Subject: Air-operated clamp for stretching screen-printing mesh

Hello,

We supply small print shops that make their own screens. We need a pneumatic clamp that grips one edge of a mesh and pulls it taut while the frame is glued. Sets of 8 to 40 stand loose on a table around one frame and share one air line, so they must pull alike. We expect to sell about 1,500 clamps a year.

Each clamp should grip at least 200 mm of mesh edge, and neighbours must fit side by side at 300 mm spacing. We need 30 N of tension per centimetre of gripped mesh with the air at 7 bar, and at least 70 mm of jaw travel. Shop air is set between 5 and 7 bar, and our hoses end in G1/4 fittings. Customers must be able to replace the air parts with any maker's standard ones.

The operator opens and closes the jaws with one hand, without tools and with no more than 150 N. They must open by at least 50 mm, stay open while the mesh is laid in, and not let go under tension. The threads must not be cut.

The frame rests on the clamps and pushes against them as the mesh tightens. Frames are 25 to 40 mm high, and the top of any of them must be brought level with the stretched mesh. Allow 350 N downward on each clamp for the frame, the mesh and a person leaning on it.

The clamps are carried to the table and put away after use, so please keep each one within 520 mm long and 5.5 kg. They work in a dry indoor workshop.

Regards,
Purchasing

**Design reasoning**

## What the mesh asks of the clamp

I choose a 254 mm jaw. It leaves 46 mm between neighbours at 300 mm spacing. At 30 N/cm it needs 30 × 25.4 = 762 N at the mesh.

The frame pushes back with the same force, as high as its top edge. The mesh must also climb from the jaws to the frame, so it lifts the moving part. I size the base and carriage for 1,000 N of pull and 400 N down on the frame support.

## Where the pull comes from

| Choice | Options | Result |
|---|---|---|
| Cylinder bore | 40 mm: 1,056 mm² on the rod side, 739 N at 7 bar | Below 762 N before any friction |
| | **50 mm**: 1,649 mm², 1,155 N | Chosen |
| Cylinder place | Under the beam: axis at least 80 mm below the mesh | Shorter, but with the jaws drawn back, tipping costs over 200 N in slide friction |
| | **Behind the jaws, on the beam**: axis 13.5 mm below the mesh | Chosen; costs length |
| Gripping | Screw, M10: 33 turns for 50 mm | Too slow |
| | Second cylinder: 1,200 N at 6 bar needs about 50 mm bore | Heavy, and lets go if air fails |
| | **Hand toggle** | Chosen; stays locked without air |

The cylinder is ISO 15552, 50 × 80, with G1/4 ports, so any maker's fits. Its caps may be up to 66 mm square. The axis therefore sits 33.5 mm above the beam, which leaves 0.5 mm under the largest cap.

## Holding mesh without cutting it

Two rubber strips with interlocking round ribs bend the mesh between them. With friction of 0.5 on both faces, 1,200 N of squeeze holds 2 × 0.5 × 1,200 = 1,200 N, before counting the ribs. But the mesh's lift and pull push the upper jaw open and ease the strips. How much squeeze is left at the forward end, and what the ribs add, has to be worked out.

The toggle is bought complete, rated 3 kN. Taken about the arm's pivot, squeeze, mesh lift and half the pull add up to 1,200 + 780 × 87 / 69.5 + 500 × 65 / 69.5 ≈ 2,640 N at the spindle. It locks about 2° past dead centre, where the squeezed rubber holds it on its stop. The spindle nuts set a squeeze of 1.4 mm, of which the strips give about half; the pivots' play and the arm give the rest.

## Letting the carriage slide but not lift

The beam is a folded 2 mm channel with a 9 mm slot. The carriage runs on an acetal pad above the web. A second pad and a steel keeper plate below the web resist the lift. At the forward end the mesh climbs at about 38° to the beam, so 1,000 N of pull gives 780 N of lift.

Two brass bushes, 8.7 mm long, run in the slot and set the play: 8.7 − 2 × 3 − 2 − 0.16 of powder coat = 0.54 mm. The pads are therefore milled to 3 ± 0.05 mm.

The rod ends in a coupling whose head floats in a T-slot, 1 mm to each side and 1.5 mm upward. The rod pulls the carriage but does not guide it.

## Carrying the frame

A stop plate stands 78 mm above the beam. At 1,000 N on its top edge, 78 N m acts on a section 69 mm wide. At 6 mm thick that gives 188 MPa; 4 mm would give 424 MPa, above the 355 MPa yield of S355.

The foot tilts the beam 9°, so the jaws run downhill as they retract and draw the mesh onto the frame. The frame lies on a knurled M8 screw. With the boss's full 12 mm of thread engaged, the screw suits frames from 10 to 48 mm high.

## Making 1,500 a year

Laser cutting, folding, turning and milling suit this number. Dedicated stamping or casting tools do not.

| Piece | Material | Process | What it asks of the shape |
|---|---|---|---|
| Beam, foot | S355, 2 and 3 mm | Laser, press brake | One thickness; inside radii of 3 and 6 mm |
| Rear plate, lug, stop plate | S355, 2, 5 and 6 mm | Laser | Flat outlines that locate for welding |
| Keeper plate | S355, 3 mm, zinc | Laser | Flat outline |
| Boss | S235 | Turned, tapped | Weldable steel |
| Levelling screw | 11SMnPb30, zinc | Turned, knurl rolled | Thread relief |
| Carriage | Aluminium 6061-T6, black | Milled from block | Open steps and slots |
| Coupling | Aluminium 6061-T6 | Turned, flats milled | Stock bar diameter |
| Jaws | Aluminium 6061-T6, black | Extruded, sawn, drilled, tapped | One constant section |
| Grip strips | NBR rubber | Extruded, cut | One section for both jaws |
| Slide pads | Acetal | Laser, both faces milled | Through cuts only |
| Guide bushes | Brass | Turned | Length sets the play |

The beam, rear plate, lug, stop plate, foot and boss are MIG-welded into one base and powder-coated white. Cylinder, toggle, screws, nuts and washers are bought.

## Putting it together

1. Weld and coat the base.
2. Screw the rod nut and coupling onto the cylinder rod and lock them. Set the cylinder on the beam.
3. Fit the two lug screws. Screw two pegs through the rear plate into the rear cap; they leave the cylinder free lengthwise.
4. Bond the strips into the jaws. Screw the lower jaw to the carriage from below.
5. Lay the upper pad on the beam and lower the carriage over the coupling's head. Add the lower pad, bushes, keeper plate and guide screws from below.
6. Hang the upper jaw on the toggle's spindle and bolt the toggle to the carriage.
7. Fit the levelling screw. Line up the ribs, set the squeeze and lock the nuts.

## Check against the request

| Target | Verdict |
|---|---|
| Grip 200 mm; 300 mm spacing | Met: 254 mm, which is also the widest point |
| 30 N/cm at 7 bar | To be tested. With 10% lost in the seals and pad friction of 0.2, the forward end gets 1,040 / 1.16 ≈ 900 N, or 35 N/cm |
| Clamps pull alike | To be tested; equal bores, but friction will vary |
| Travel 70 mm | Met: 80 mm stroke less 0.5 mm coupling play |
| 5 to 7 bar, G1/4, replaceable air parts | Met: ISO 15552 cylinder, rated 10 bar |
| One hand, 150 N | To be tested; estimated at 90 N |
| Opening 50 mm | Met: over 100 mm |
| Jaws stay open | To be tested; friction washers in the toggle's pivot hold them |
| Grip holds, threads uncut | Not shown yet: first the squeeze left under load has to be worked out, then the grip tested with mesh |
| Frames 25 to 40 mm | Met: 10 to 48 mm |
| 350 N downward | Met: at 400 N the foot's bend sees 400 × 27 / 112.5 ≈ 96 MPa, against 355 |
| Length 520 mm | Met: 514 mm over the toe, or 516 mm with the longest cylinder that the standard allows |
| Mass 5.5 kg | **Missed**: about 6.0 kg, estimated from the pieces |
| Dry workshop | Met: exposed steel is coated, plated, chromed, blackened or stainless |

The cylinder behind the jaws leaves little length for the foot. Its leg therefore stands at 77° to the table; at 48° the toe would lie 35 mm further out, and the clamp would measure 549 mm. The toe ends 12 mm in front of the levelling screw's knob, so weight on the knob does not tip the clamp. How firmly it stands under a leaning person has to be tested.

The extra mass lies in the solid carriage, the keeper plate and the stiff nose. Pockets and windows in the carriage, beam, stop plate and foot, about 2.4 kg together, must take out 0.6 kg: 6.0 − 0.6 = 5.4 kg. Whether they can lose that much at 1,000 N of pull has to be worked out, and the clamp weighed.

Weak spots, which stay open:

- **Spindle.** One M12 spindle carries the upper jaw, with half the pull and all the lift on it. At the 900 N expected from 7 bar at the forward end, its thread root sees 31.2 N m / 93.9 mm³ ≈ 330 MPa of bending and about 355 MPa in all, against the 640 MPa yield of class 8.8. M10 would see about 645 MPa, just over that yield. M12 does not pass an 11.5 mm slot, so the toggle is ordered with a 13.5 mm slot in its U-bar. The spindle is a wearing part, and if it snaps, the taut mesh throws the upper jaw. The regulator must never pass 7 bar. Before release, the fatigue life of that thread root must be worked out, and the upper jaw needs a tether, which isn't in the model yet.
- **Guide play.** Tolerances can cut the 0.54 mm to 0.15 mm. A web bowed more than that by welding would bind. The bow must be measured on the first welded bases, and the bushes made longer if it takes up the play.
- **Hand room.** With the jaws open, only about 25 mm stays free between grip and spindle. If hands get pinched there in the trials, the spindle must be shortened; its head stands about 20 mm clear of the upper nut.

## Half a kilogram too heavy

The model that follows has none of these pockets and windows, and weighs the full 6.0 kg. The weight holds up the sale, but not the trials.

design.py (build123d, millimetres) builds the pieces and their assembly, and ends with product, the parts list, where each made piece names the folder of its shop programs. Its other words: bodies: what moves as one, the first standing still; joins: how the copies of a body hold; joints: a tree, each at 0 in the pose drawn; holds_by: the pair that keeps a setting, or hand, or load; stops: copies that meet at the end of a range; loops: pins that close a linkage; order: each copy with the way it comes from, and how far; show: about six seconds of the product at work; comes_out: pulls right out; along: threaded on before the wire is fixed; yearly: how many are made in a year; spec: the ratings, loads, sizes and flows of such a product. Part 1 of 2:

FILE: design.py
"""Pneumatic mesh stretching clamp: a toggle grips the mesh, an air cylinder pulls it taut."""
from math import acos, asin, atan, atan2, cos, degrees, dist, pi, radians, sin, tan

from build123d import *


# Base: x runs along the beam from its rear end, z = 0 is the beam's top
TILT = 9  # the foot lifts the nose by this angle
BEAM_L, BEAM_W, BEAM_REAR_H, BEAM_NOSE_H = 505, 75, 35, 45
BEAM_T, BEAM_R = 2, 3  # sheet of beam and rear plate
TAPER = degrees(atan((BEAM_NOSE_H - BEAM_REAR_H) / (BEAM_L - BEAM_T)))
SLOT_W, SLOT_TO = 9, 456
SLOT_FROM = 277
REAR_PLATE_H = 30
LUG_W, LUG_H, LUG_T, SADDLE_D = 65, 22, 5, 42
LUG_TAB_W, LUG_TAB_H, TAB_PLAY = 50, 7, 0.25  # a tab through the web places the lug, and is welded on both faces underneath
STOP_X, STOP_H = 469, 78  # about 25 mm stay free for a finger at the stroke's forward end
STOP_T = 6
STOP_ROOT, STOP_NOTCH_W, STOP_NOTCH_H, STOP_PLAY = 39.4, 7.5, 5.5, 0.4  # two legs close the channel, welded to its flanges and along the foot
BRIDGE_W, BRIDGE_PLAY = 4, 1  # of the web between the legs
BOSS_X, BOSS_D, BOSS_PROUD = 487.5, 20, 5
BOSS_L, BOSS_HOLE = 12, 20.9
FOOT_X, FOOT_T, FOOT_R, FOOT_TAB, FOOT_BEND, TOE_L, TOE_W, TOE_R = 449, 3, 6, 14, 85, 15, 146, 7  # a steep leg keeps the clamp within 520
TOE_BEND = FOOT_BEND + TAPER - TILT
FOOT_DROP = BEAM_REAR_H + (FOOT_X - BEAM_T) * tan(radians(TAPER))
FOOT_H = FOOT_X * sin(radians(TILT)) - (FOOT_DROP - BEAM_REAR_H) * cos(radians(TILT))

# Levelling screw: upright when the clamp stands
EDGE = 1  # chamfer of the turned pieces
LEVEL_D, LEVEL_PITCH, KNOB_D, KNOB_H, LEVEL_OUT = 8, 1.25, 25, 19, 34
KNURL_TEETH, KNURL_TWIST, KNURL_DEPTH = 48, 60, 0.5  # a diamond of 1.6 pitch, rolled
LEVEL_L, LEVEL_NECK_D, LEVEL_NECK_L = 55, 6.2, 3

# Air cylinder: ISO 15552, G1/4 ports, M16 x 1.5 rod end, M8 mounting threads
BORE, STROKE, EXTENDED = 50, 80, 29
CYL_L, CYL_Z, BARREL_D = 106 + STROKE, 33.5, 54
CAP_W, CAP_L, NOTCH_L, NOTCH_AT = 64, 27, 13, 17
CORED_W, CORED_DEPTH, CORED_WALL = 28, 8, 3
TIE_SQUARE, TIE_D, SLEEVE_D = 46.5, 5, 11
MOUNT_D, MOUNT_DEPTH = 8, 16
MOUNT_CLEAR, REAR_GAP, PEG_L, PEG_OUT = 9, 3, 20, 8  # the rear cap rests on two pegs, free to be 2.7 longer as the standard allows
NOSE_D, NOSE_L, WIPER_D, WIPER_L, WIPER_TIGHT = 40, 29, 32, 6, 0.6
PORT_D, PORT_AT, CUSHION_D, CUSHION_AT = 13.2, (11, 5.5), 8, (18, -8.5)
PORT_L, CUSHION_L = 12, 8
ROD_D, ROD_OUT, ROD_FLATS, ROD_THREAD, ROD_PITCH, ROD_THREAD_L = 20, 37, 17, 16, 1.5, 32
SPIGOT_L, PISTON_L, TIE_THREAD_L = 10, 32, 8
CYL_REAR = BEAM_T + REAR_GAP
CYL_FRONT = CYL_REAR + CYL_L
SLEEVE_L, TIE_L = MOUNT_DEPTH + TIE_THREAD_L, CYL_L - 2 * MOUNT_DEPTH
ROD_NUT_H = 8

# Coupling and carriage: x from the carriage's rear face, z from the beam's top
COUPLING_D, COUPLING_L = 32, 27
COUPLING_DEPTH, COUPLING_FLATS, COUPLING_HEAD = 27, 22, 8  # the flats take a spanner, and lie in the carriage's fork
FORK_T, FORK_R, END_PLAY, SIDE_FLOAT, FLOAT = 10, 6, 0.5, 1, 1.5  # the head floats in a T-slot, so that the rod only pulls and pushes
NECK_L, TEE_L = FORK_T + END_PLAY, COUPLING_HEAD + 2 * END_PLAY
FORK_W, TEE_D = COUPLING_FLATS + 2 * SIDE_FLOAT, COUPLING_D + 2 * FLOAT
CAR_L, CAR_W, CAR_TOP, CAR_R, CAR_SLOPE = 100, 60, 56, 4, 12
JAW_X, SEAT_Z, LIP_Z, SEAT_PLAY = 79, 27, 30, 0.5
PAD_T, PAD_L, PAD_W, KEEPER_T = 3, 94, 58, 3  # a pad on each side of the web; the lower one takes the mesh's lift close to the flanges
GUIDE_XS, GUIDE_D, GUIDE_BORE, GUIDE_PLAY = (26, 86), 8.4, 5.2, 0.7  # play for the web's coat, scatter and bow
BOLT_DEPTH, GUIDE_DEPTH, M5_CLEAR, M6_BORE, JAW_SCREW_GRIP = 16, 12, 5.5, 11, 10.5
GUIDE_L = 2 * PAD_T + BEAM_T + GUIDE_PLAY
ROD_SHOULDER = CYL_FRONT + ROD_OUT + EXTENDED
COUPLING_X = ROD_SHOULDER + ROD_NUT_H + COUPLING_L
CAR_X = COUPLING_X + END_PLAY

# Jaws
JAW_L, JAW_W, JAW_H, JAW_WALL, JAW_FLOOR, JAW_R = 254, 35, 18, 4, 10.5, 0.5
JAW_LIP_R = 1.5  # where the mesh leaves
STRIP_W, STRIP_T, RIB_W, RIB_H, RIBS = JAW_W - 2 * JAW_WALL, 9.5, 4, 0.8, 3  # flanks flatter than the jaw's slanting way in
STRIP_RELIEF = 1  # room a side for the squeezed rubber to bulge into
JAW_SCREW_YS = (-20, 20)  # from below, through the carriage
SEAT_FROM, SEAT_TO = JAW_X - JAW_W / 2 - SEAT_PLAY, JAW_X + JAW_W / 2 + SEAT_PLAY
SQUEEZE = 1.4  # set by the spindle nuts: the strips give half of it, the pivots' play and the arm the rest

# Toggle clamp, bought as a unit: x and z from the point on the carriage's top under the arm's pivot
TOGGLE_X, SHEET, BEND_R = 9.5, 3, 6
TOGGLE_HOLES = ARM_PIVOT, HANDLE_PIVOT, BASE_RIVET = (0, 56), (29, 28), (2, 26)
ARM_CRANK, HANDLE_CRANK, LINK_CRANK = 28, 67, 39  # between pivots
LEAN = 17  # of the handle just before the jaws touch; upright, it is 2 degrees past centre and the squeezed strips hold it on its stop
STOP_HEAD_D, STOP_HEAD_H = 11, 6  # the open handle lies on the base rivet's far head, with 27 free between grip and spindle
ARM_L, ARM_H, ARM_T, ARM_SLOT, ARM_BEND_R, ARM_JOGGLE = 143, 21, 3, 13.5, 5, (44, 53)
WAVE_D, WAVE_GAP, WAVE_FREE = 12, 0.6, 0.8  # wave washers beside the arm drag with 0.5 N m, which holds the open jaw up
PIVOT_D, GAP, SIDE_PLAY = 6, 2 * (ARM_T + WAVE_GAP), 0.2
CHEEK = GAP / 2 + SHEET
BRACKET_REAR, BRACKET_FRONT, BRACKET_BACK, BRACKET_HALF_W, BRACKET_KNEE, SHOULDER, BRACKET_R = -9.5, 36.5, -13, 41, 10, 44, 4
BOLT_XS, BOLT_Y, M6_CLEAR = (0, 28), 24, 6.6
BOLTS = [(TOGGLE_X + x, y) for y in (-BOLT_Y, BOLT_Y) for x in BOLT_XS]
LINK_R, LINK_DEPTH, LINK_BACK = 7.5, 17.5, (ARM_H / 2 + 0.5, 31)
LINK_SPACER_D = 11
SPACER_W = 15
HANDLE_W, HANDLE_BULGE, BEAD, BEAD_R, BEAD_H = 17, 2.5, (21, 42), 8, 1
HANDLE_JOGGLES = ((9, 15), (50, 58), (77, 87))
HANDLE_L = 175
GRIP_FROM, GRIP_BALL, GRIP_BASE_R, GRIP_R, GRIP_OVAL = 98, 173, 12, 14.5, 0.7
GROOVE_FROM, GROOVE_PITCH, GROOVES, GROOVE_DEPTH = 115, 7, 7, 1
RIVET_D, RIVET_HEAD_D, RIVET_HEAD_H, RIVET_HOLLOW_D, RIVET_R = 5.9, 8, 1.5, 3.5, 1
RIVET_HOLLOW_L = 1.5
SHORT_GRIP, LONG_GRIP = 2 * CHEEK, 2 * (CHEEK + SIDE_PLAY + SHEET)
SPINDLE_D, SPINDLE_PITCH, SPINDLE_L, DIMPLE_D, DIMPLE_DEPTH = 12, 1.75, 100, 12, 0.6
SPINDLE_X = JAW_X - TOGGLE_X  # locked, the ribs nest
UPPER_JAW_Z = SEAT_Z + 2 * (JAW_FLOOR + STRIP_T) - SQUEEZE - CAR_TOP - ARM_PIVOT[1]

# Standard fasteners
M6_WASHER_T, M12_WASHER_T, M12_NUT_H = 1.6, 2.5, 10.8

UP = (Align.CENTER, Align.CENTER, Align.MIN)
DOWN = (Align.CENTER, Align.CENTER, Align.MAX)
FORWARD = (Align.MIN, Align.CENTER, Align.MIN)


def step(point, length, angle):
    return point[0] + length * cos(radians(angle)), point[1] + length * sin(radians(angle))


def heading(a, b):
    return degrees(atan2(b[1] - a[1], b[0] - a[0]))


def knee(a, first, b, second):
    """The joint of two links that start at a and b, to the left of the line from a to b."""
    span = dist(a, b)
    return step(a, first, heading(a, b) + degrees(acos((first**2 + span**2 - second**2) / (2 * first * span))))


def band(points, thickness, radius):
    """The section of a bent strip, from the corners of its centre line and its inside radius."""
    with BuildSketch() as section:
        with BuildLine():
            FilletPolyline(*points, radius=radius + thickness / 2)
        trace(line_width=thickness)
    return section.sketch


def ring(bore, outside, height):
    with BuildPart() as part:
        Cylinder(outside / 2, height, align=UP)
        Hole(bore / 2)
    return part.part


def tapped(d, pitch, depth):
    """What a blind tapped hole takes away, downward from z = 0."""
    with BuildPart() as hole:
        Cylinder(d / 2, depth, align=DOWN)
        Cylinder((d - pitch) / 2, depth + 3 * pitch, align=DOWN)
    return hole.part


# ---------------------------------------------------------------- welded base

def make_beam():
    side = (BEAM_W - BEAM_T) / 2
    with BuildPart() as beam:
        with BuildSketch(Plane.YZ.offset(BEAM_T)):
            add(band([(-side, -BEAM_NOSE_H), (-side, -BEAM_T / 2), (side, -BEAM_T / 2), (side, -BEAM_NOSE_H)], BEAM_T, BEAM_R))
        extrude(amount=BEAM_L - BEAM_T)
        split(bisect_by=Plane(Pos(BEAM_T, 0, -BEAM_REAR_H) * Rot(0, TAPER, 0)))
        with BuildSketch():
            with Locations(((SLOT_FROM + SLOT_TO) / 2, 0)):
                SlotOverall(SLOT_TO - SLOT_FROM, SLOT_W)
            with Locations((BOSS_X, 0)):
                Circle(BOSS_HOLE / 2)
            with Locations((CYL_FRONT + LUG_T / 2, 0)):
                Rectangle(LUG_T + TAB_PLAY, LUG_TAB_W + TAB_PLAY)
        extrude(amount=-BEAM_T, mode=Mode.SUBTRACT)
        with Locations((STOP_X, 0, 0)), GridLocations(0, BEAM_W + BRIDGE_W, 1, 2):
            Box(STOP_NOTCH_W, BEAM_W, STOP_NOTCH_H, align=DOWN, mode=Mode.SUBTRACT)
    return beam.part


def cylinder_plate(width, bottom, top, corner, thickness):
    """An upright with a saddle for the cylinder's boss and two holes for its lower sleeve nuts."""
    with BuildPart() as plate:
        with BuildSketch(Plane.YZ) as outline:
            with Locations((0, bottom)):
                Rectangle(width, top - bottom, align=(Align.CENTER, Align.MIN))
            fillet(outline.vertices().group_by(Axis.Y)[-1], corner)
            with Locations((0, CYL_Z)):
                Circle(SADDLE_D / 2, mode=Mode.SUBTRACT)
            with Locations((0, CYL_Z - TIE_SQUARE / 2)), GridLocations(TIE_SQUARE, 0, 2, 1):
                Circle(MOUNT_CLEAR / 2, mode=Mode.SUBTRACT)
        extrude(amount=thickness)
    return plate.part


def make_rear_plate():
    return cylinder_plate(BEAM_W, -BEAM_REAR_H, REAR_PLATE_H, 3, BEAM_T)


def make_front_lug():
    with BuildPart() as lug:
        add(cylinder_plate(LUG_W, 0, LUG_H, 9, LUG_T))
        Box(LUG_T, LUG_TAB_W, LUG_TAB_H, align=(Align.MIN, Align.CENTER, Align.MAX))
    return lug.part


def make_stop_plate():
    with BuildPart() as plate:
        with BuildSketch(Plane.YZ) as outline:
            Rectangle(BEAM_W, STOP_NOTCH_H + STOP_H, align=(Align.CENTER, Align.MIN))
            fillet(outline.vertices().group_by(Axis.Y)[-1], 5)
            Rectangle(BEAM_W - 2 * (BEAM_T + STOP_PLAY), STOP_ROOT, align=(Align.CENTER, Align.MAX))
            with Locations((0, STOP_NOTCH_H + BRIDGE_PLAY)):
                Rectangle(BRIDGE_W + 2 * BRIDGE_PLAY, 2 * STOP_ROOT, align=(Align.CENTER, Align.MAX), mode=Mode.SUBTRACT)
        extrude(amount=STOP_T / 2, both=True)
    return plate.part


def foot_line():
    """The foot's centre line: tab, leg and toe. The tab's top lies on z = 0."""
    root = (FOOT_TAB + (FOOT_R + FOOT_T / 2) * tan(radians(FOOT_BEND / 2)), -FOOT_T / 2)
    slope = radians(TILT - TAPER)
    fall = FOOT_H + root[0] * sin(slope) + root[1] * cos(slope) - FOOT_T / 2
    ankle = step(root, fall / sin(radians(TOE_BEND)), -FOOT_BEND)
    return [(0, root[1]), root, ankle, step(ankle, TOE_L + (FOOT_R + FOOT_T / 2) * tan(radians(TOE_BEND / 2)), TOE_BEND - FOOT_BEND)]


def foot_leg():
    """Where the leg's straight part starts, and its length."""
    _, root, ankle, _ = foot_line()
    upper, lower = ((FOOT_R + FOOT_T / 2) * tan(radians(a / 2)) for a in (FOOT_BEND, TOE_BEND))
    return step(root, upper, -FOOT_BEND), dist(root, ankle) - upper - lower


def make_foot():
    (x, z), leg = foot_leg()
    with BuildPart() as foot:
        with BuildSketch(Plane.XZ):
            add(band(foot_line(), FOOT_T, FOOT_R))
        extrude(amount=TOE_W / 2, both=True)
        fillet(foot.edges().filter_by(lambda e: abs(e.length - FOOT_T) < 0.01).group_by(Axis.X)[-1], TOE_R)
        with BuildSketch(Plane(Pos(x, 0, z) * Rot(0, FOOT_BEND, 0))):
            Polygon((-leg, BEAM_W / 2), (0, BEAM_W / 2), (leg, TOE_W / 2), (-leg, TOE_W), align=None)
            mirror(about=Plane.XZ)
        extrude(amount=2 * FOOT_TAB, both=True, mode=Mode.SUBTRACT)
    return foot.part


def make_boss():
    with BuildPart() as boss:
        Cylinder(BOSS_D / 2, BOSS_L, align=DOWN)
        chamfer(boss.edges().sort_by(Axis.Z)[-1], EDGE)
        Hole(LEVEL_D / 2)
    return boss.part


def make_levelling_screw():
    radii = (KNOB_D / 2 - KNURL_DEPTH, KNOB_D / 2 + KNURL_DEPTH / 5)
    with BuildSketch() as teeth:
        Polygon(*[step((0, 0), radii[k % 2], 180 * k / KNURL_TEETH) for k in range(2 * KNURL_TEETH)], align=None)
    with BuildPart() as screw:
        Cylinder(KNOB_D / 2, KNOB_H, align=UP)
        chamfer(screw.edges().filter_by(GeomType.CIRCLE), EDGE)
        for hand in (1, -1):  # a diamond knurl
            add(Solid.extrude_linear_with_rotation(teeth.face().rotate(Axis.Z, hand), (0, 0, 0), (0, 0, KNOB_H), hand * KNURL_TWIST), mode=Mode.INTERSECT)
        Cylinder(LEVEL_NECK_D / 2, LEVEL_NECK_L, align=DOWN)
        with Locations((0, 0, -LEVEL_NECK_L)):
            Cylinder(LEVEL_D / 2, LEVEL_L - LEVEL_NECK_L, align=DOWN)
        chamfer(screw.edges().sort_by(Axis.Z)[0], EDGE)
    return screw.part


# ---------------------------------------------------------------- carriage and jaws

def make_coupling():
    """Along z: the rod screws in at z = -COUPLING_L, neck and head lie in the carriage beyond z = 0."""
    with BuildPart() as coupling:
        with Locations((0, 0, -COUPLING_L)):
            Cylinder(COUPLING_D / 2, COUPLING_L + NECK_L + COUPLING_HEAD, align=UP)
            chamfer(coupling.edges().filter_by(GeomType.CIRCLE), EDGE)
            Cylinder(ROD_THREAD / 2, COUPLING_DEPTH, align=UP, mode=Mode.SUBTRACT)
        Hole((ROD_THREAD - ROD_PITCH) / 2)
        with GridLocations(0, COUPLING_FLATS + COUPLING_D, 1, 2):
            Box(COUPLING_D, COUPLING_D, NECK_L, align=UP, mode=Mode.SUBTRACT)
    return coupling.part


def make_carriage():
    with BuildPart() as carriage:
        with BuildSketch(Plane.XZ):
            Polygon((0, PAD_T), (CAR_L, PAD_T), (CAR_L, LIP_Z), (SEAT_TO, LIP_Z), (SEAT_TO, SEAT_Z), (SEAT_FROM, SEAT_Z),
                    (SEAT_FROM, CAR_TOP - CAR_SLOPE), (SEAT_FROM - CAR_SLOPE, CAR_TOP), (0, CAR_TOP), align=None)
        extrude(amount=CAR_W / 2, both=True)
        fillet(carriage.edges().filter_by(Axis.Z).group_by(Axis.X)[0], CAR_R)
        with BuildSketch(Plane.YZ):
            RectangleRounded(FORK_W, 2 * CYL_Z + TEE_D, FORK_R)
        extrude(amount=FORK_T + TEE_L, mode=Mode.SUBTRACT)
        with BuildSketch(Plane.YZ.offset(FORK_T)):
            SlotCenterPoint((0, 0), (0, CYL_Z), TEE_D)
        extrude(amount=TEE_L, mode=Mode.SUBTRACT)
        with Locations(*[(x, y, CAR_TOP) for x, y in BOLTS]):
            add(tapped(6, 1, BOLT_DEPTH), mode=Mode.SUBTRACT)
        with Locations(*[Pos(JAW_X, y, PAD_T) * Rot(180, 0, 0) for y in JAW_SCREW_YS]):
            CounterBoreHole(M6_CLEAR / 2, M6_BORE / 2, SEAT_Z - PAD_T - JAW_SCREW_GRIP)
        with Locations(*[Pos(x, 0, PAD_T) * Rot(180, 0, 0) for x in GUIDE_XS]):
            add(tapped(5, 0.8, GUIDE_DEPTH), mode=Mode.SUBTRACT)
    return carriage.part


def guide_plate(hole, thickness):
    with BuildPart() as plate:
        with BuildSketch():
            with Locations((CAR_L / 2, 0)):
                RectangleRounded(PAD_L, PAD_W, CAR_R)
            with Locations(*[(x, 0) for x in GUIDE_XS]):
                Circle(hole / 2, mode=Mode.SUBTRACT)
        extrude(amount=thickness)
    return plate.part


def make_slide_pad():  # milled on both faces to its thickness within 0.05
    return guide_plate(SLOT_W, PAD_T)


def make_keeper_plate():
    return guide_plate(M5_CLEAR, KEEPER_T)


def make_guide_bush():  # it runs in the slot, and its length sets the play between the pads
    return ring(GUIDE_BORE, GUIDE_D, GUIDE_L)


def jaw_bar():
    """A channel along y, its back on z = 0."""
    with BuildPart() as bar:
        with BuildSketch(Plane.XZ) as section:
            Rectangle(JAW_W, JAW_H, align=(Align.CENTER, Align.MIN))
            with Locations((0, JAW_FLOOR)):
                Rectangle(STRIP_W, JAW_H, align=(Align.CENTER, Align.MIN), mode=Mode.SUBTRACT)
            lips = section.vertices().group_by(Axis.Y)[-1].sort_by(Axis.X)
            fillet([lips[0], lips[-1]], JAW_LIP_R)
            fillet([v for v in section.vertices() if v.Y < JAW_FLOOR + 1 or abs(v.X) < STRIP_W / 2 + JAW_R], JAW_R)
        extrude(amount=JAW_L / 2, both=True)
    return bar.part


def make_lower_jaw():
    with BuildPart() as jaw:
        add(jaw_bar())
        with Locations(*[(0, y) for y in JAW_SCREW_YS]):
            Hole(6 / 2)
    return jaw.part


def make_upper_jaw():
    with BuildPart() as jaw:
        add(jaw_bar())
        Hole(SPINDLE_D / 2)
    return jaw.part


def make_grip_strip():
    """Soft rubber, 45 Shore A. Ribs and grooves take turns, so that the strip nests in a copy of itself."""
    with BuildPart() as strip:
        with BuildSketch(Plane.XZ) as section:
            with BuildLine():
                Polyline((-RIBS * RIB_W, STRIP_T), (STRIP_RELIEF - STRIP_W / 2, STRIP_T), (-STRIP_W / 2, 0), (STRIP_W / 2, 0),
                         (STRIP_W / 2 - STRIP_RELIEF, STRIP_T), (RIBS * RIB_W, STRIP_T))
                for k in range(-RIBS, RIBS):
                    SagittaArc((k * RIB_W, STRIP_T), ((k + 1) * RIB_W, STRIP_T), RIB_H if k % 2 else -RIB_H)
            make_face()
            fillet(section.vertices().group_by(Axis.Y)[0], JAW_R)
        extrude(amount=JAW_L / 2, both=True)
    return strip.part


# ---------------------------------------------------------------- bought: the toggle clamp

def bracket_web():
    """The upright part of a bracket, from the top of its bend."""
    low = SHEET + BEND_R
    with BuildSketch() as web:
        Polygon((BRACKET_REAR, low), (BRACKET_FRONT, low), (BRACKET_FRONT, SHOULDER), (BRACKET_BACK, SHOULDER),
                (BRACKET_BACK, BRACKET_KNEE + 4), (BRACKET_REAR, BRACKET_KNEE), align=None)
        fillet(web.vertices().group_by(Axis.Y)[-1], 2)
    return web.sketch


def bracket_outline():
    with BuildSketch() as outline:
        with BuildLine():
            CenterArc(ARM_PIVOT, -BRACKET_REAR, 0, 180)
            Line((BRACKET_BACK + 2, SHOULDER), (ARM_CRANK / 2 + 2, SHOULDER))
        make_hull()
        add(bracket_web())
    return outline.sketch


def make_far_bracket():
    with BuildPart() as bracket:
        with BuildSketch(Plane.YZ.offset(BRACKET_REAR)):
            add(band([(CHEEK - SHEET / 2, BRACKET_KNEE), (CHEEK - SHEET / 2, SHEET / 2), (BRACKET_HALF_W, SHEET / 2)], SHEET, BEND_R))
        extrude(amount=BRACKET_FRONT - BRACKET_REAR)
        fillet(bracket.edges().filter_by(Axis.Z).group_by(Axis.Y)[-1], BRACKET_R)
        with Locations(*[(x, BOLT_Y) for x in BOLT_XS]):
            Hole(M6_CLEAR / 2)
        with BuildSketch(Plane.XZ.offset(-CHEEK)):
            add(bracket_outline())
            with Locations(*TOGGLE_HOLES):
                Circle(PIVOT_D / 2, mode=Mode.SUBTRACT)
        extrude(amount=SHEET)
    return bracket.part


def make_near_bracket():
    return mirror(make_far_bracket(), Plane.XZ)

def make_bracket_spacer():
    with BuildPart() as spacer:
        with BuildSketch(Plane.XZ):
            SlotArc(Edge.make_line(BASE_RIVET, HANDLE_PIVOT), SPACER_W)
            with Locations(HANDLE_PIVOT, BASE_RIVET):
                Circle(PIVOT_D / 2, mode=Mode.SUBTRACT)
        extrude(amount=GAP / 2, both=True)
    return spacer.part

def arm_line():
    """One leg's centre line, from its tail to where the U turns."""
    side = (ARM_SLOT + ARM_T) / 2
    return [(-ARM_H / 2, ARM_T / 2), (ARM_JOGGLE[0], ARM_T / 2), (ARM_JOGGLE[1], side), (ARM_L - ARM_SLOT / 2 - ARM_T, side)]


def make_arm():
    with BuildPart() as arm:
        with BuildSketch():
            with BuildLine():
                FilletPolyline(*arm_line(), radius=ARM_BEND_R + ARM_T / 2)
                CenterArc((arm_line()[-1][0], 0), arm_line()[-1][1], 0, 90)
            trace(line_width=ARM_T)
            mirror(about=Plane.XZ)
        extrude(amount=ARM_H / 2, both=True)
        with BuildSketch(Plane.XZ):
            SlotCenterPoint((ARM_L, 0), (0, 0), ARM_H)
            with Locations((0, 0), (ARM_CRANK, 0)):
                Circle(PIVOT_D / 2, mode=Mode.SUBTRACT)
        extrude(amount=ARM_SLOT, both=True, mode=Mode.INTERSECT)
    return arm.part


def link_fold(reach):
    """The link's U, seen along the link, its legs reaching so far behind the pivots."""
    with BuildSketch() as fold:
        with Locations((LINK_DEPTH - CHEEK, 0)):
            SlotCenterPoint((-LINK_DEPTH - reach, 0), (0, 0), 2 * CHEEK)
            SlotCenterPoint((-LINK_DEPTH - reach, 0), (0, 0), GAP, mode=Mode.SUBTRACT)
        split(bisect_by=Plane.YZ.offset(-reach))
    return fold.sketch


def make_link():
    """Along z from its pivot on the arm. The lower edge of its folded back is the stop past centre."""
    with BuildPart() as link:
        extrude(link_fold(LINK_R + 1), amount=2 * LINK_CRANK, both=True)
        with BuildSketch(Plane.XZ) as side:
            SlotCenterPoint((0, LINK_CRANK / 2), (0, LINK_CRANK), 2 * LINK_R)
            with Locations((0, LINK_BACK[0])):
                Rectangle(LINK_DEPTH + 1, LINK_BACK[1] - LINK_BACK[0], align=Align.MIN)
            fillet([v for v in side.vertices() if abs(v.X - LINK_R) < 0.01 and 0 < v.Y < LINK_CRANK - 1], 1.5)
            with Locations((0, 0), (0, LINK_CRANK)):
                Circle(PIVOT_D / 2, mode=Mode.SUBTRACT)
        extrude(amount=2 * CHEEK, both=True, mode=Mode.INTERSECT)
    return link.part


def make_link_spacer():
    with BuildPart() as spacer:
        Cylinder(LINK_SPACER_D / 2, GAP - SIDE_PLAY)
        Hole((PIVOT_D + SIDE_PLAY) / 2)
    return spacer.part


def handle_line():
    """The strip's centre line (y, z): out round the rivet heads, and in beside its mate."""
    pivots = CHEEK + SIDE_PLAY + SHEET / 2
    levels = (pivots, pivots + HANDLE_BULGE, pivots, SHEET / 2 + SIDE_PLAY)
    joggles = [(levels[i + k], z) for i, joggle in enumerate(HANDLE_JOGGLES) for k, z in enumerate(joggle)]
    return [(pivots, -HANDLE_W), *joggles, (levels[-1], HANDLE_L)]


def make_handle_strip():
    inside = CHEEK + SIDE_PLAY + HANDLE_BULGE
    with BuildPart() as strip:
        with BuildSketch(Plane.YZ):
            add(band(handle_line(), SHEET, BEND_R))
        extrude(amount=HANDLE_W, both=True)
        axis = Axis((0, inside + SHEET + BEAD_H - BEAD_R, 0), (0, 0, 1))
        for radius, face, mode in ((BEAD_R, inside + SHEET, Mode.ADD), (BEAD_R - SHEET, inside, Mode.SUBTRACT)):  # a stiffening bead
            with BuildPart(mode=mode):
                with BuildSketch(Plane.XZ.offset(-axis.position.Y)):
                    SlotCenterPoint((0, sum(BEAD) / 2), (0, BEAD[1]), 2 * radius)
                    split(bisect_by=Plane.YZ)
                revolve(axis=axis, revolution_arc=180)
                split(bisect_by=Plane.ZX.offset(face))
        with BuildSketch(Plane.XZ):
            SlotCenterPoint((0, HANDLE_L), (0, 0), HANDLE_W)
            with Locations((0, 0), (0, HANDLE_CRANK)):
                Circle(PIVOT_D / 2, mode=Mode.SUBTRACT)
        extrude(amount=HANDLE_W, both=True, mode=Mode.INTERSECT)
    return strip.part


def make_grip():
    """From its mouth at z = 0: oval, with beads between seven grooves."""
    ball = GRIP_BALL - GRIP_FROM
    heights = [GROOVE_FROM - GRIP_FROM + k * GROOVE_PITCH for k in range(GROOVES)]
    grooves = [(GRIP_BASE_R + (GRIP_R - GRIP_BASE_R) * z / heights[-1] - GROOVE_DEPTH, z) for z in heights]
    with BuildPart() as grip:
        with BuildSketch(Plane.XZ):
            with BuildLine():
                Polyline((0, ball + GRIP_R), (0, 0), (GRIP_BASE_R, 0))
                SagittaArc((GRIP_BASE_R, 0), grooves[0], -GROOVE_DEPTH * 0.8)
                for a, b in zip(grooves, grooves[1:]):
                    SagittaArc(a, b, -GROOVE_DEPTH)
                collar = (GRIP_R, heights[-1] + GROOVE_PITCH / 2)
                TangentArc(collar, grooves[-1], tangent=(0, -1))
                Line(collar, (GRIP_R, ball))
                CenterArc((0, ball), GRIP_R, 0, 90)
            make_face()
        revolve(axis=Axis.Z)
        scale(by=(1, GRIP_OVAL, 1), about=(0, 0, 0))
        Box(HANDLE_W, 2 * (SHEET + SIDE_PLAY), HANDLE_L - GRIP_FROM, align=UP, mode=Mode.SUBTRACT)
    return grip.part


def set_rivet(grip, head_d=RIVET_HEAD_D, head_h=RIVET_HEAD_H):
    """A semi-tubular rivet about its middle, its head below, its hollow end rolled over above."""
    with BuildPart() as rivet:
        Cylinder(RIVET_D / 2, grip)
        with Locations((0, 0, -grip / 2)):
            Cylinder(head_d / 2, head_h, align=DOWN)
        with Locations((0, 0, grip / 2)):
            Cylinder(RIVET_HEAD_D / 2, RIVET_HEAD_H, align=UP)
        with Locations((0, 0, grip / 2 - RIVET_HOLLOW_L)):
            Cylinder(RIVET_HOLLOW_D / 2, grip, align=UP, mode=Mode.SUBTRACT)
        ends = rivet.edges().group_by(Axis.Z)
        fillet(ends[0] + ends[-1], RIVET_R)
    return rivet.part


def make_short_rivet():
    return set_rivet(SHORT_GRIP)


def make_long_rivet():
    return set_rivet(LONG_GRIP)


def make_base_rivet():
    return set_rivet(SHORT_GRIP, STOP_HEAD_D, STOP_HEAD_H)


# ---------------------------------------------------------------- bought: the air cylinder, along z from its rear face

def end_cap(inward):
    """From its outer face at z = 0 inward, along z if inward is 1. The port faces -y, and -x is up."""
    with BuildPart() as cap:
        with BuildSketch():
            RectangleRounded(CAP_W, CAP_W, 7)
        extrude(amount=inward * CAP_L)
        for d, depth in ((6.2, CAP_L), (SLEEVE_D, SLEEVE_L)):
            with BuildSketch(), GridLocations(TIE_SQUARE, TIE_SQUARE, 2, 2):
                Circle(d / 2)
            extrude(amount=inward * depth, mode=Mode.SUBTRACT)
        with BuildSketch():
            with GridLocations(2 * NOTCH_AT + CAP_W, 2 * NOTCH_AT + CAP_W, 2, 2):
                RectangleRounded(CAP_W, CAP_W, 4)
        extrude(amount=inward * NOTCH_L, mode=Mode.SUBTRACT)
        ends = cap.faces().sort_by(Axis.Z)
        chamfer(ends[0].outer_wire().edges() + ends[-1].outer_wire().edges(), 0.8)
        with BuildSketch(Plane.XY.offset(inward * CAP_L)):
            Circle(BORE / 2)
        extrude(amount=inward * SPIGOT_L)
        with BuildSketch(Plane.XY.offset(inward * 6)):
            Circle(ROD_D / 2 + 3)
        extrude(amount=inward * (CAP_L + SPIGOT_L), mode=Mode.SUBTRACT)
        for (along, up), d, depth in ((PORT_AT, PORT_D, PORT_L), (PORT_AT, 5, CAP_W / 2), (CUSHION_AT, CUSHION_D, CUSHION_L)):
            with Locations(Pos(-up, -CAP_W / 2, inward * along) * Rot(90, 0, 0)):
                Cylinder(d / 2, depth, align=DOWN, mode=Mode.SUBTRACT)
    return cap.part


def make_rear_cap():
    with BuildPart() as cap:
        add(end_cap(1))
        Cylinder(NOSE_D / 2, 4, align=DOWN)
    return cap.part


def make_front_cap():
    with BuildPart() as cap:
        add(end_cap(-1))
        with BuildSketch():
            RectangleRounded(CAP_W - 2 * CORED_WALL, CORED_W, 2)
            Circle(NOSE_D / 2 + CORED_WALL / 2, mode=Mode.SUBTRACT)
        extrude(amount=-CORED_DEPTH, mode=Mode.SUBTRACT)
        Cylinder(NOSE_D / 2, NOSE_L, align=UP)
        fillet(cap.edges().sort_by(Axis.Z)[-1], 1)
        with Locations((0, 0, NOSE_L)):
            CounterBoreHole(ROD_D / 2 + 0.05, WIPER_D / 2, WIPER_L + 2)
    return cap.part


def make_barrel():
    return ring(BORE, BARREL_D, CYL_L - 2 * CAP_L)


def make_wiper():
    return ring(ROD_D - WIPER_TIGHT, WIPER_D, WIPER_L)


def make_tie_rod():
    with BuildPart() as rod:
        Cylinder(TIE_D / 2, TIE_L)
        with Locations((0, 0, -TIE_L / 2)):
            Cylinder(3, TIE_THREAD_L + 2, align=UP)
        mirror(about=Plane.XY)
    return rod.part


def make_sleeve_nut():
    with BuildPart() as nut:
        Cylinder(SLEEVE_D / 2, SLEEVE_L, align=DOWN)
        chamfer(nut.edges().sort_by(Axis.Z)[-1], 0.6)
        CounterBoreHole(3, MOUNT_D / 2, MOUNT_DEPTH)
    return nut.part


def make_cushion_screw():
    with BuildPart() as screw:
        Cylinder(CUSHION_D / 2, 4, align=UP)
        Cylinder(CUSHION_D / 2 - 1.5, 6, align=UP)
        with Locations((0, 0, 6)):
            Box(CUSHION_D, 0.8, 1.5, align=DOWN, mode=Mode.SUBTRACT)
    return screw.part


def make_piston_rod():
    """From the shoulder at z = 0."""
    length = ROD_OUT + CYL_L - CAP_L - SPIGOT_L
    with BuildPart() as rod:
        Cylinder(ROD_D / 2, length, align=DOWN)
        with GridLocations(ROD_FLATS + ROD_D, 0, 2, 1):
            Box(ROD_D, ROD_D, 7, align=DOWN, mode=Mode.SUBTRACT)
        Cylinder(ROD_THREAD / 2, ROD_THREAD_L, align=UP)
        with Locations((0, 0, -length)):
            Cylinder(BORE / 2 - 0.05, PISTON_L, align=UP)
    return rod.part


# ---------------------------------------------------------------- bought: fasteners

def hexagon(flats, height):
    with BuildPart() as head:
        Cylinder(flats * 0.58, height, align=UP)
        chamfer(head.edges().filter_by(GeomType.CIRCLE), flats * 0.07)
        with BuildSketch():
            RegularPolygon(flats / 2, 6, major_radius=False)
        extrude(amount=height, mode=Mode.INTERSECT)
    return head.part


def hex_nut(d, flats, height):
    with BuildPart() as nut:
        add(hexagon(flats, height))
        Hole(d / 2)
    return nut.part


def hex_bolt(d, length, flats, height):
    with BuildPart() as bolt:
        add(hexagon(flats, height))
        Cylinder(d / 2, length, align=DOWN)
    return bolt.part


def cap_screw(d, length, head, key):
    with BuildPart() as screw:
        Cylinder(head / 2, d, align=UP)
        chamfer(screw.edges().sort_by(Axis.Z)[-1], d / 10)
        Cylinder(d / 2, length, align=DOWN)
        with BuildSketch(Plane.XY.offset(d)):
            RegularPolygon(key / 2, 6, major_radius=False)
        extrude(amount=-0.55 * d, mode=Mode.SUBTRACT)
    return screw.part


def make_spindle():
    with BuildPart() as spindle:
        add(hex_bolt(SPINDLE_D, SPINDLE_L, 18, 7.5))
        with BuildSketch(spindle.faces().sort_by(Axis.Z)[-1]):
            Circle(DIMPLE_D / 2)
        extrude(amount=-DIMPLE_DEPTH, mode=Mode.SUBTRACT)
    return spindle.part


def set_screw(d, length, key):
    with BuildPart() as screw:
        Cylinder(d / 2, length, align=DOWN)
        chamfer(screw.edges().sort_by(Axis.Z)[0], 0.6)
        with BuildSketch():
            RegularPolygon(key / 2, 6, major_radius=False)
        extrude(amount=-key, mode=Mode.SUBTRACT)
    return screw.part


def split_ring(bore, outside, height):
    with BuildPart() as part:
        add(ring(bore, outside, height))
        Box(outside, 0.6, height, align=FORWARD, mode=Mode.SUBTRACT)
    return part.part


# ---------------------------------------------------------------- places

UPPER_PIVOT = step(HANDLE_PIVOT, HANDLE_CRANK, 90 + LEAN)
LINK_PIVOT = knee(UPPER_PIVOT, LINK_CRANK, ARM_PIVOT, ARM_CRANK)
OPEN_LEAN = round(90 + heading(BASE_RIVET, HANDLE_PIVOT) - degrees(asin((HANDLE_W + STOP_HEAD_D) / 2 / dist(BASE_RIVET, HANDLE_PIVOT))))
ARM_OPEN = heading(ARM_PIVOT, knee(step(HANDLE_PIVOT, HANDLE_CRANK, 90 + OPEN_LEAN), LINK_CRANK, ARM_PIVOT, ARM_CRANK))

BASE = Pos(0, 0, BEAM_REAR_H * cos(radians(TILT))) * Rot(0, -TILT, 0)
UPRIGHT, ALONG, ACROSS, OVER = Rot(0, TILT, 0), Rot(0, 90, 0), Rot(90, 0, 0), Rot(0, 180, 0)
BOSS = BASE * Pos(BOSS_X, 0, -BEAM_T / 2) * UPRIGHT * Pos(0, 0, BOSS_PROUD + BEAM_T / 2)
STOP = BASE * Pos(STOP_X, 0, -STOP_NOTCH_H / 2) * UPRIGHT * Pos(0, 0, (STOP_T * sin(radians(TILT)) - STOP_NOTCH_H) / 2 / cos(radians(TILT)))
AXIS = BASE * Pos(0, 0, CYL_Z) * ALONG
CARRIAGE = BASE * Pos(CAR_X, 0, 0)
KEEPER = CARRIAGE * Pos(0, 0, PAD_T - GUIDE_L)
LOWER_JAW = CARRIAGE * Pos(JAW_X, 0, SEAT_Z)
TOGGLE = CARRIAGE * Pos(TOGGLE_X, 0, CAR_TOP)


def pivot(point, angle=0):
    return TOGGLE * Pos(point[0], 0, point[1]) * Rot(0, -angle, 0)


HANDLE = pivot(HANDLE_PIVOT, LEAN)
LINK = pivot(LINK_PIVOT, heading(LINK_PIVOT, UPPER_PIVOT) - 90)
ARM = pivot(ARM_PIVOT, heading(ARM_PIVOT, LINK_PIVOT))
SPINDLE = ARM * Pos(SPINDLE_X, 0, 0)
UPPER_JAW = SPINDLE * Pos(0, 0, UPPER_JAW_Z) * OVER

if __name__ == "__main__":
    ties = [AXIS * Pos(x * TIE_SQUARE / 2, y * TIE_SQUARE / 2) for x in (1, -1) for y in (-1, 1)]
    bolts = [CARRIAGE * Pos(x, y, CAR_TOP + SHEET) for x, y in BOLTS]
    guides = [KEEPER * Pos(x, 0, 0) for x in GUIDE_XS]
    cushions = [AXIS * Pos(-CUSHION_AT[1], CUSHION_L - CAP_W / 2, z) * ACROSS for z in (CYL_REAR + CUSHION_AT[0], CYL_FRONT - CUSHION_AT[0])]
    tie_rod, sleeve_nut, cushion_screw = make_tie_rod(), make_sleeve_nut(), make_cushion_screw()
    strip, handle_strip, bush, pad = make_grip_strip(), make_handle_strip(), make_guide_bush(), make_slide_pad()
    short_rivet, long_rivet, spring_washer = make_short_rivet(), make_long_rivet(), split_ring(6.1, 11.8, M6_WASHER_T)
    mount_screw, peg, guide_screw = cap_screw(MOUNT_D, 16, 13, 6), set_screw(MOUNT_D, PEG_L, 4), cap_screw(5, 20, 8.5, 4)
    jaw_screw, bolt, wide_washer = cap_screw(6, 20, 10, 5), hex_bolt(6, 20, 10, 4), ring(6.4, 18, M6_WASHER_T)
    nut, washer, wave_washer = hex_nut(SPINDLE_D, 18, M12_NUT_H), ring(13, 24, M12_WASHER_T), ring(6.4, WAVE_D, WAVE_FREE)
    assembly = Compound(children=[
        BASE * make_beam(),  # Beam-1
        BASE * make_rear_plate(),  # Rear plate-1
        BASE * Pos(CYL_FRONT, 0, 0) * make_front_lug(),  # Front lug-1
        STOP * make_stop_plate(),  # Stop plate-1
        BASE * Pos(FOOT_X, 0, -FOOT_DROP) * Rot(0, TAPER, 0) * make_foot(),  # Foot-1
        BOSS * make_boss(),  # Boss-1
        BOSS * Pos(0, 0, LEVEL_OUT) * make_levelling_screw(),  # Levelling screw-1
        AXIS * Pos(0, 0, CYL_REAR) * make_rear_cap(),  # Cylinder rear cap-1
        AXIS * Pos(0, 0, CYL_REAR + CAP_L) * make_barrel(),  # Cylinder barrel-1
        AXIS * Pos(0, 0, CYL_FRONT) * make_front_cap(),  # Cylinder front cap-1
        AXIS * Pos(0, 0, CYL_FRONT + NOSE_L - WIPER_L - 2) * make_wiper(),  # Cylinder wiper-1
        *[at * Pos(0, 0, CYL_REAR + CYL_L / 2) * tie_rod for at in ties],  # Cylinder tie rod
        *[at * end * sleeve_nut for end in (Pos(0, 0, CYL_FRONT), Pos(0, 0, CYL_REAR) * OVER) for at in ties],  # Cylinder sleeve nut
        *[at * cushion_screw for at in cushions],  # Cylinder cushion screw
        AXIS * Pos(0, 0, ROD_SHOULDER) * make_piston_rod(),  # Piston rod-1
        *[at * Pos(0, 0, CYL_FRONT + LUG_T) * mount_screw for at in ties[:2]],  # Lug screw
        *[at * Pos(0, 0, CYL_REAR - PEG_OUT) * OVER * peg for at in ties[:2]],  # Rear screw
        AXIS * Pos(0, 0, ROD_SHOULDER) * hex_nut(ROD_THREAD, 24, ROD_NUT_H),  # Rod nut-1
        AXIS * Pos(0, 0, COUPLING_X) * make_coupling(),  # Coupling-1
        CARRIAGE * make_carriage(),  # Carriage-1
        *[at * pad for at in (CARRIAGE, KEEPER)],  # Slide pad
        KEEPER * Pos(0, 0, -KEEPER_T) * make_keeper_plate(),  # Keeper plate-1
        *[at * bush for at in guides],  # Guide bush
        *[at * Pos(0, 0, -KEEPER_T) * OVER * guide_screw for at in guides],  # Guide screw
        LOWER_JAW * make_lower_jaw(),  # Lower jaw-1
        *[LOWER_JAW * Pos(0, y, -JAW_SCREW_GRIP) * OVER * jaw_screw for y in JAW_SCREW_YS],  # Jaw screw
        UPPER_JAW * make_upper_jaw(),  # Upper jaw-1
        *[at * Pos(0, 0, JAW_FLOOR) * strip for at in (LOWER_JAW, UPPER_JAW)],  # Grip strip
        TOGGLE * make_near_bracket(),  # Near bracket-1
        TOGGLE * make_far_bracket(),  # Far bracket-1
        TOGGLE * make_bracket_spacer(),  # Bracket spacer-1
        pivot(BASE_RIVET) * ACROSS * make_base_rivet(),  # Base rivet-1
        *[pivot(ARM_PIVOT) * ACROSS * side * Pos(0, 0, GAP / 2 - WAVE_FREE) * wave_washer for side in (Rot(), OVER)],  # Wave washer
        *[at * wide_washer for at in bolts],  # Bracket washer
        *[at * Pos(0, 0, M6_WASHER_T) * spring_washer for at in bolts],  # Spring washer
        *[at * Pos(0, 0, 2 * M6_WASHER_T) * bolt for at in bolts],  # Bracket bolt
        ARM * make_arm(),  # Arm-1
        LINK * make_link(),  # Link-1
        pivot(UPPER_PIVOT) * ACROSS * make_link_spacer(),  # Link spacer-1
        *[HANDLE * Rot(0, 0, turn) * handle_strip for turn in (180, 0)],  # Handle strip
        HANDLE * Pos(0, 0, GRIP_FROM) * make_grip(),  # Grip-1
        *[pivot(at) * ACROSS * short_rivet for at in (ARM_PIVOT, LINK_PIVOT)],  # Short rivet
        *[pivot(at) * ACROSS * long_rivet for at in (HANDLE_PIVOT, UPPER_PIVOT)],  # Long rivet
        SPINDLE * Pos(0, 0, UPPER_JAW_Z - JAW_FLOOR + 0.5 + SPINDLE_L) * make_spindle(),  # Spindle-1
        *[SPINDLE * side * Pos(0, 0, ARM_H / 2) * washer for side in (Rot(), OVER)],  # Spindle washer
        *[SPINDLE * side * Pos(0, 0, ARM_H / 2 + M12_WASHER_T) * nut for side in (Rot(), OVER)],  # Spindle nut
        UPPER_JAW * OVER * nut,  # Spindle nut-3
    ])


def point(place):
    return list(place.position)


def way(place, x, y, z):
    return list((place * Pos(x, y, z)).position - place.position)


def copies(name, *numbers):
    return [f"{name}-{n}" for n in numbers]


def made(folder, material, finish, **more):
    return {"folder": folder, "material": material, "finish": finish, **more}


def toggle(material, finish, **more):
    return {"bought": TOGGLE_CLAMP, "material": material, "finish": finish, **more}


def thread(male, d, pitch, start, end):
    return {"male": male, "d": d, "pitch": pitch, "from": start, "to": end}


def cap_threads(inward):
    return [thread(False, d, pitch, [-up, -CAP_W / 2, inward * along], [-up, depth - CAP_W / 2, inward * along])
            for (along, up), d, pitch, depth in ((PORT_AT, PORT_D, 25.4 / 19, PORT_L), (CUSHION_AT, CUSHION_D, 1, CUSHION_L))]


def put(names, direction, travel):
    return {"put": names, "from": direction, "travel": travel}


S235, S355, WHITE, YELLOW, BLACK = "mild steel S235", "structural steel S355", "#e6e6e6 paint", "#b89f58 zinc steel", "black paint"
CAST = "#9a9896 aluminium"
CYLINDER = "air cylinder ISO 15552, double acting, 50 x 80, G1/4, 10 bar"

TOGGLE_CLAMP = "vertical toggle clamp, flanged base, U-bar with 13.5 mm slot, friction pivot, holds 3 kN, opens 93 degrees"
FRONT, BACK, TOP, BOTTOM = (way(BASE, *v) for v in ((1, 0, 0), (-1, 0, 0), (0, 0, 1), (0, 0, -1)))
NEAR, FAR, ABOVE, BELOW = [0, -1, 0], [0, 1, 0], way(ARM, 0, 0, 1), way(ARM, 0, 0, -1)

BAR, MESH_PULL, JAW_FORCE, FRAME_LOAD = 7, 990, 1200, 400  # at mid-stroke friction leaves the mesh 39 N/cm of jaw, and it bears down on the frame
MESH_AT = LOWER_JAW * Pos(JAW_W / 2, 0, JAW_FLOOR + STRIP_T)
MESH_LIFT = round(MESH_PULL * tan(radians(38)))  # the mesh climbs to the stop plate's top, most steeply at the stroke's forward end
PULL = round(BAR / 10 * pi / 4 * (BORE**2 - ROD_D**2))
CYLINDER_PARTS = ["Cylinder rear cap-1", "Cylinder barrel-1", "Cylinder front cap-1", "Cylinder wiper-1", "Piston rod-1",
                  *copies("Cylinder tie rod", 1, 2, 3, 4), *copies("Cylinder sleeve nut", *range(1, 9)), *copies("Cylinder cushion screw", 1, 2)]
TOGGLE_BASE = ["Near bracket-1", "Far bracket-1", "Bracket spacer-1", "Base rivet-1", "Short rivet-1", *copies("Wave washer", 1, 2)]
TOGGLE_HANDLE = [*copies("Handle strip", 1, 2), "Grip-1", *copies("Long rivet", 1, 2), "Link spacer-1"]
TOGGLE_LINK = ["Link-1", "Short rivet-2"]

product = {
    "name": "Pneumatic mesh stretching clamp",
    "yearly": 1500,
    "pieces": {
        "Beam": made("beam", S355, WHITE),
        "Rear plate": made("rear_plate", S355, WHITE),
        "Front lug": made("front_lug", S355, WHITE),
        "Stop plate": made("stop_plate", S355, WHITE),
        "Foot": made("foot", S355, WHITE),
        "Boss": made("boss", S235, WHITE, threads=[thread(False, LEVEL_D, LEVEL_PITCH, [0, 0, 0], [0, 0, -BOSS_L])]),
        "Levelling screw": made("levelling_screw", "free-cutting steel 11SMnPb30", "zinc steel",
                                threads=[thread(True, LEVEL_D, LEVEL_PITCH, [0, 0, -LEVEL_NECK_L], [0, 0, -LEVEL_L])]),
        "Coupling": made("coupling", "aluminium 6061-T6", "aluminium",
                         threads=[thread(False, ROD_THREAD, ROD_PITCH, [0, 0, -COUPLING_L], [0, 0, COUPLING_DEPTH - COUPLING_L])]),
        "Carriage": made("carriage", "aluminium 6061-T6", BLACK),
        "Slide pad": made("slide_pad", "acetal (POM)", "black plastic"),
        "Keeper plate": made("keeper_plate", S355, "zinc steel"),
        "Guide bush": made("guide_bush", "brass C360", "brass"),
        "Lower jaw": made("lower_jaw", "aluminium 6061-T6", BLACK),
        "Upper jaw": made("upper_jaw", "aluminium 6061-T6", BLACK, threads=[thread(False, SPINDLE_D, SPINDLE_PITCH, [0, 0, 0], [0, 0, JAW_FLOOR])]),
        "Grip strip": made("grip_strip", "rubber NBR", "#303032 rubber"),
        **{name: toggle(S355, YELLOW) for name in ("Near bracket", "Far bracket", "Bracket spacer", "Arm", "Link", "Link spacer", "Handle strip")},
        **{name: toggle("bolt steel 23MnB4", "zinc steel") for name in ("Short rivet", "Long rivet", "Base rivet")},
        "Wave washer": toggle("spring steel", "zinc steel", flexible=True),
        "Grip": toggle("PVC", "#cc0a1e plastic"),
        "Cylinder rear cap": {"bought": CYLINDER, "material": "aluminium A380", "finish": CAST, "threads": cap_threads(1)},
        "Cylinder front cap": {"bought": CYLINDER, "material": "aluminium A380", "finish": CAST, "threads": cap_threads(-1)},
        "Cylinder barrel": {"bought": CYLINDER, "material": "aluminium 6063-T6", "finish": "aluminium"},
        "Cylinder wiper": {"bought": CYLINDER, "material": "rubber NBR", "finish": "black rubber"},
        "Cylinder tie rod": {"bought": CYLINDER, "material": "stainless steel 304", "finish": "stainless steel",
                             "threads": [thread(True, 6, 1, [0, 0, end * (TIE_L / 2 - TIE_THREAD_L - 2)], [0, 0, end * TIE_L / 2]) for end in (-1, 1)]},
        "Cylinder sleeve nut": {"bought": CYLINDER, "material": "steel C45", "finish": "zinc steel",
                                "threads": [thread(False, MOUNT_D, 1.25, [0, 0, 0], [0, 0, -MOUNT_DEPTH]),
                                            thread(False, 6, 1, [0, 0, -MOUNT_DEPTH], [0, 0, -SLEEVE_L])]},
        "Cylinder cushion screw": {"bought": CYLINDER, "material": "stainless steel 303", "finish": "stainless steel",
                                   "threads": [thread(True, CUSHION_D, 1, [0, 0, 0], [0, 0, 4])]},
        "Piston rod": {"bought": CYLINDER, "material": "steel C45", "finish": "chrome", "grams": 600,
                       "threads": [thread(True, ROD_THREAD, ROD_PITCH, [0, 0, 0], [0, 0, ROD_THREAD_L])]},
        "Rod nut": {"bought": "ISO4035 M16x1.5"},
        "Lug screw": {"bought": "ISO4762 M8x16", "finish": "blackened steel"},
        "Rear screw": {"bought": "ISO4026 M8x20", "finish": "blackened steel"},
        "Guide screw": {"bought": "ISO4762 M5x20"},
        "Jaw screw": {"bought": "ISO4762 M6x20"},
        "Bracket washer": {"bought": "wide washer ISO 7093 M6", "material": S235, "finish": YELLOW},
        "Spring washer": {"bought": "spring washer DIN 127 M6", "material": "spring steel", "finish": YELLOW},
        "Bracket bolt": {"bought": "ISO4017 M6x20", "finish": YELLOW},
        "Spindle": {"bought": "ISO4017 M12x100", "finish": "zinc steel"},  # class 8.8, as are the other screws
        "Spindle washer": {"bought": "ISO7089 M12", "finish": "zinc steel"},
        "Spindle nut": {"bought": "ISO4032 M12", "finish": "zinc steel"},
    },
    "bodies": {
        "base": ["Beam-1"],
        "rod": ["Piston rod-1", "Rod nut-1", "Coupling-1"],
        "carriage": ["Carriage-1", "Keeper plate-1", "Lower jaw-1", "Grip strip-1", *TOGGLE_BASE,
                     *[c for name in ("Slide pad", "Guide bush", "Guide screw", "Jaw screw") for c in copies(name, 1, 2)],
                     *[c for name in ("Bracket washer", "Spring washer", "Bracket bolt") for c in copies(name, 1, 2, 3, 4)]],
        "handle": TOGGLE_HANDLE,
        "link": TOGGLE_LINK,
        "arm": ["Arm-1", "Spindle-1", *copies("Spindle washer", 1, 2), *copies("Spindle nut", 1, 2, 3), "Upper jaw-1", "Grip strip-2"],
        "levelling screw": ["Levelling screw-1"],
    },
    "joins": [
        # MIG fillets with 2 mm legs; the lug is welded along its tab and round its ends, clear of cap and screws
        *[[name, "Beam-1", "weld"] for name in ("Boss-1", "Rear plate-1", "Front lug-1", "Stop plate-1", "Foot-1")], ["Foot-1", "Stop plate-1", "weld"],
        ["Grip strip-1", "Lower jaw-1", "glue"], ["Grip strip-2", "Upper jaw-1", "glue"],
        # medium thread locker
        *[[screw, "Carriage-1", "glue"] for screw in copies("Guide screw", 1, 2)],
        *[[screw, "Lower jaw-1", "glue"] for screw in copies("Jaw screw", 1, 2)],
        *[[screw, nut, "glue"] for screw, nut in zip(copies("Lug screw", 1, 2) + copies("Rear screw", 1, 2), copies("Cylinder sleeve nut", 1, 2, 5, 6))],
    ],
    "joints": [
        {"name": "stroke", "type": "slide", "on": "base", "moves": "rod", "at": point(AXIS * Pos(0, 0, CYL_FRONT)), "axis": FRONT,
         "range": [-EXTENDED, STROKE - EXTENDED], "holds_by": ["Piston rod-1", "Cylinder wiper-1"]},  # the seals' friction when vented, else air against mesh
        {"name": "slide", "type": "slide", "on": "base", "moves": "carriage", "at": point(MESH_AT), "axis": FRONT},
        {"name": "handle", "type": "hinge", "on": "carriage", "moves": "handle", "at": point(HANDLE), "axis": FAR,
         "range": [LEAN - OPEN_LEAN, LEAN], "holds_by": ["Wave washer-1", "Arm-1"]},  # locked, it also lies past centre on its stop
        {"name": "link", "type": "hinge", "on": "handle", "moves": "link", "at": point(pivot(UPPER_PIVOT)), "axis": FAR},
        {"name": "arm", "type": "hinge", "on": "carriage", "moves": "arm", "at": point(ARM), "axis": FAR},
        {"name": "level", "type": "screw", "on": "base", "moves": "levelling screw", "at": point(BOSS), "axis": [0, 0, 1], "pitch": LEVEL_PITCH,
         "range": [-360 * LEVEL_OUT / LEVEL_PITCH, 360 * (LEVEL_L - LEVEL_OUT + 1) / LEVEL_PITCH], "comes_out": True},
    ],
    "loops": [{"between": ["link", "arm"], "at": point(LINK), "axis": FAR},
              {"between": ["carriage", "rod"], "type": "slot", "at": point(AXIS * Pos(0, 0, CAR_X + FORK_T)), "axis": FAR, "along": TOP}],
    "stops": [
        {"joint": "stroke", "at": -EXTENDED, "between": ["Piston rod-1", "Cylinder rear cap-1"]},
        {"joint": "stroke", "at": STROKE - EXTENDED, "between": ["Piston rod-1", "Cylinder front cap-1"]},
        {"joint": "handle", "at": LEAN, "between": ["Link-1", "Arm-1"]},
        {"joint": "handle", "at": LEAN - OPEN_LEAN, "between": ["Handle strip-2", "Base rivet-1"]},
    ],
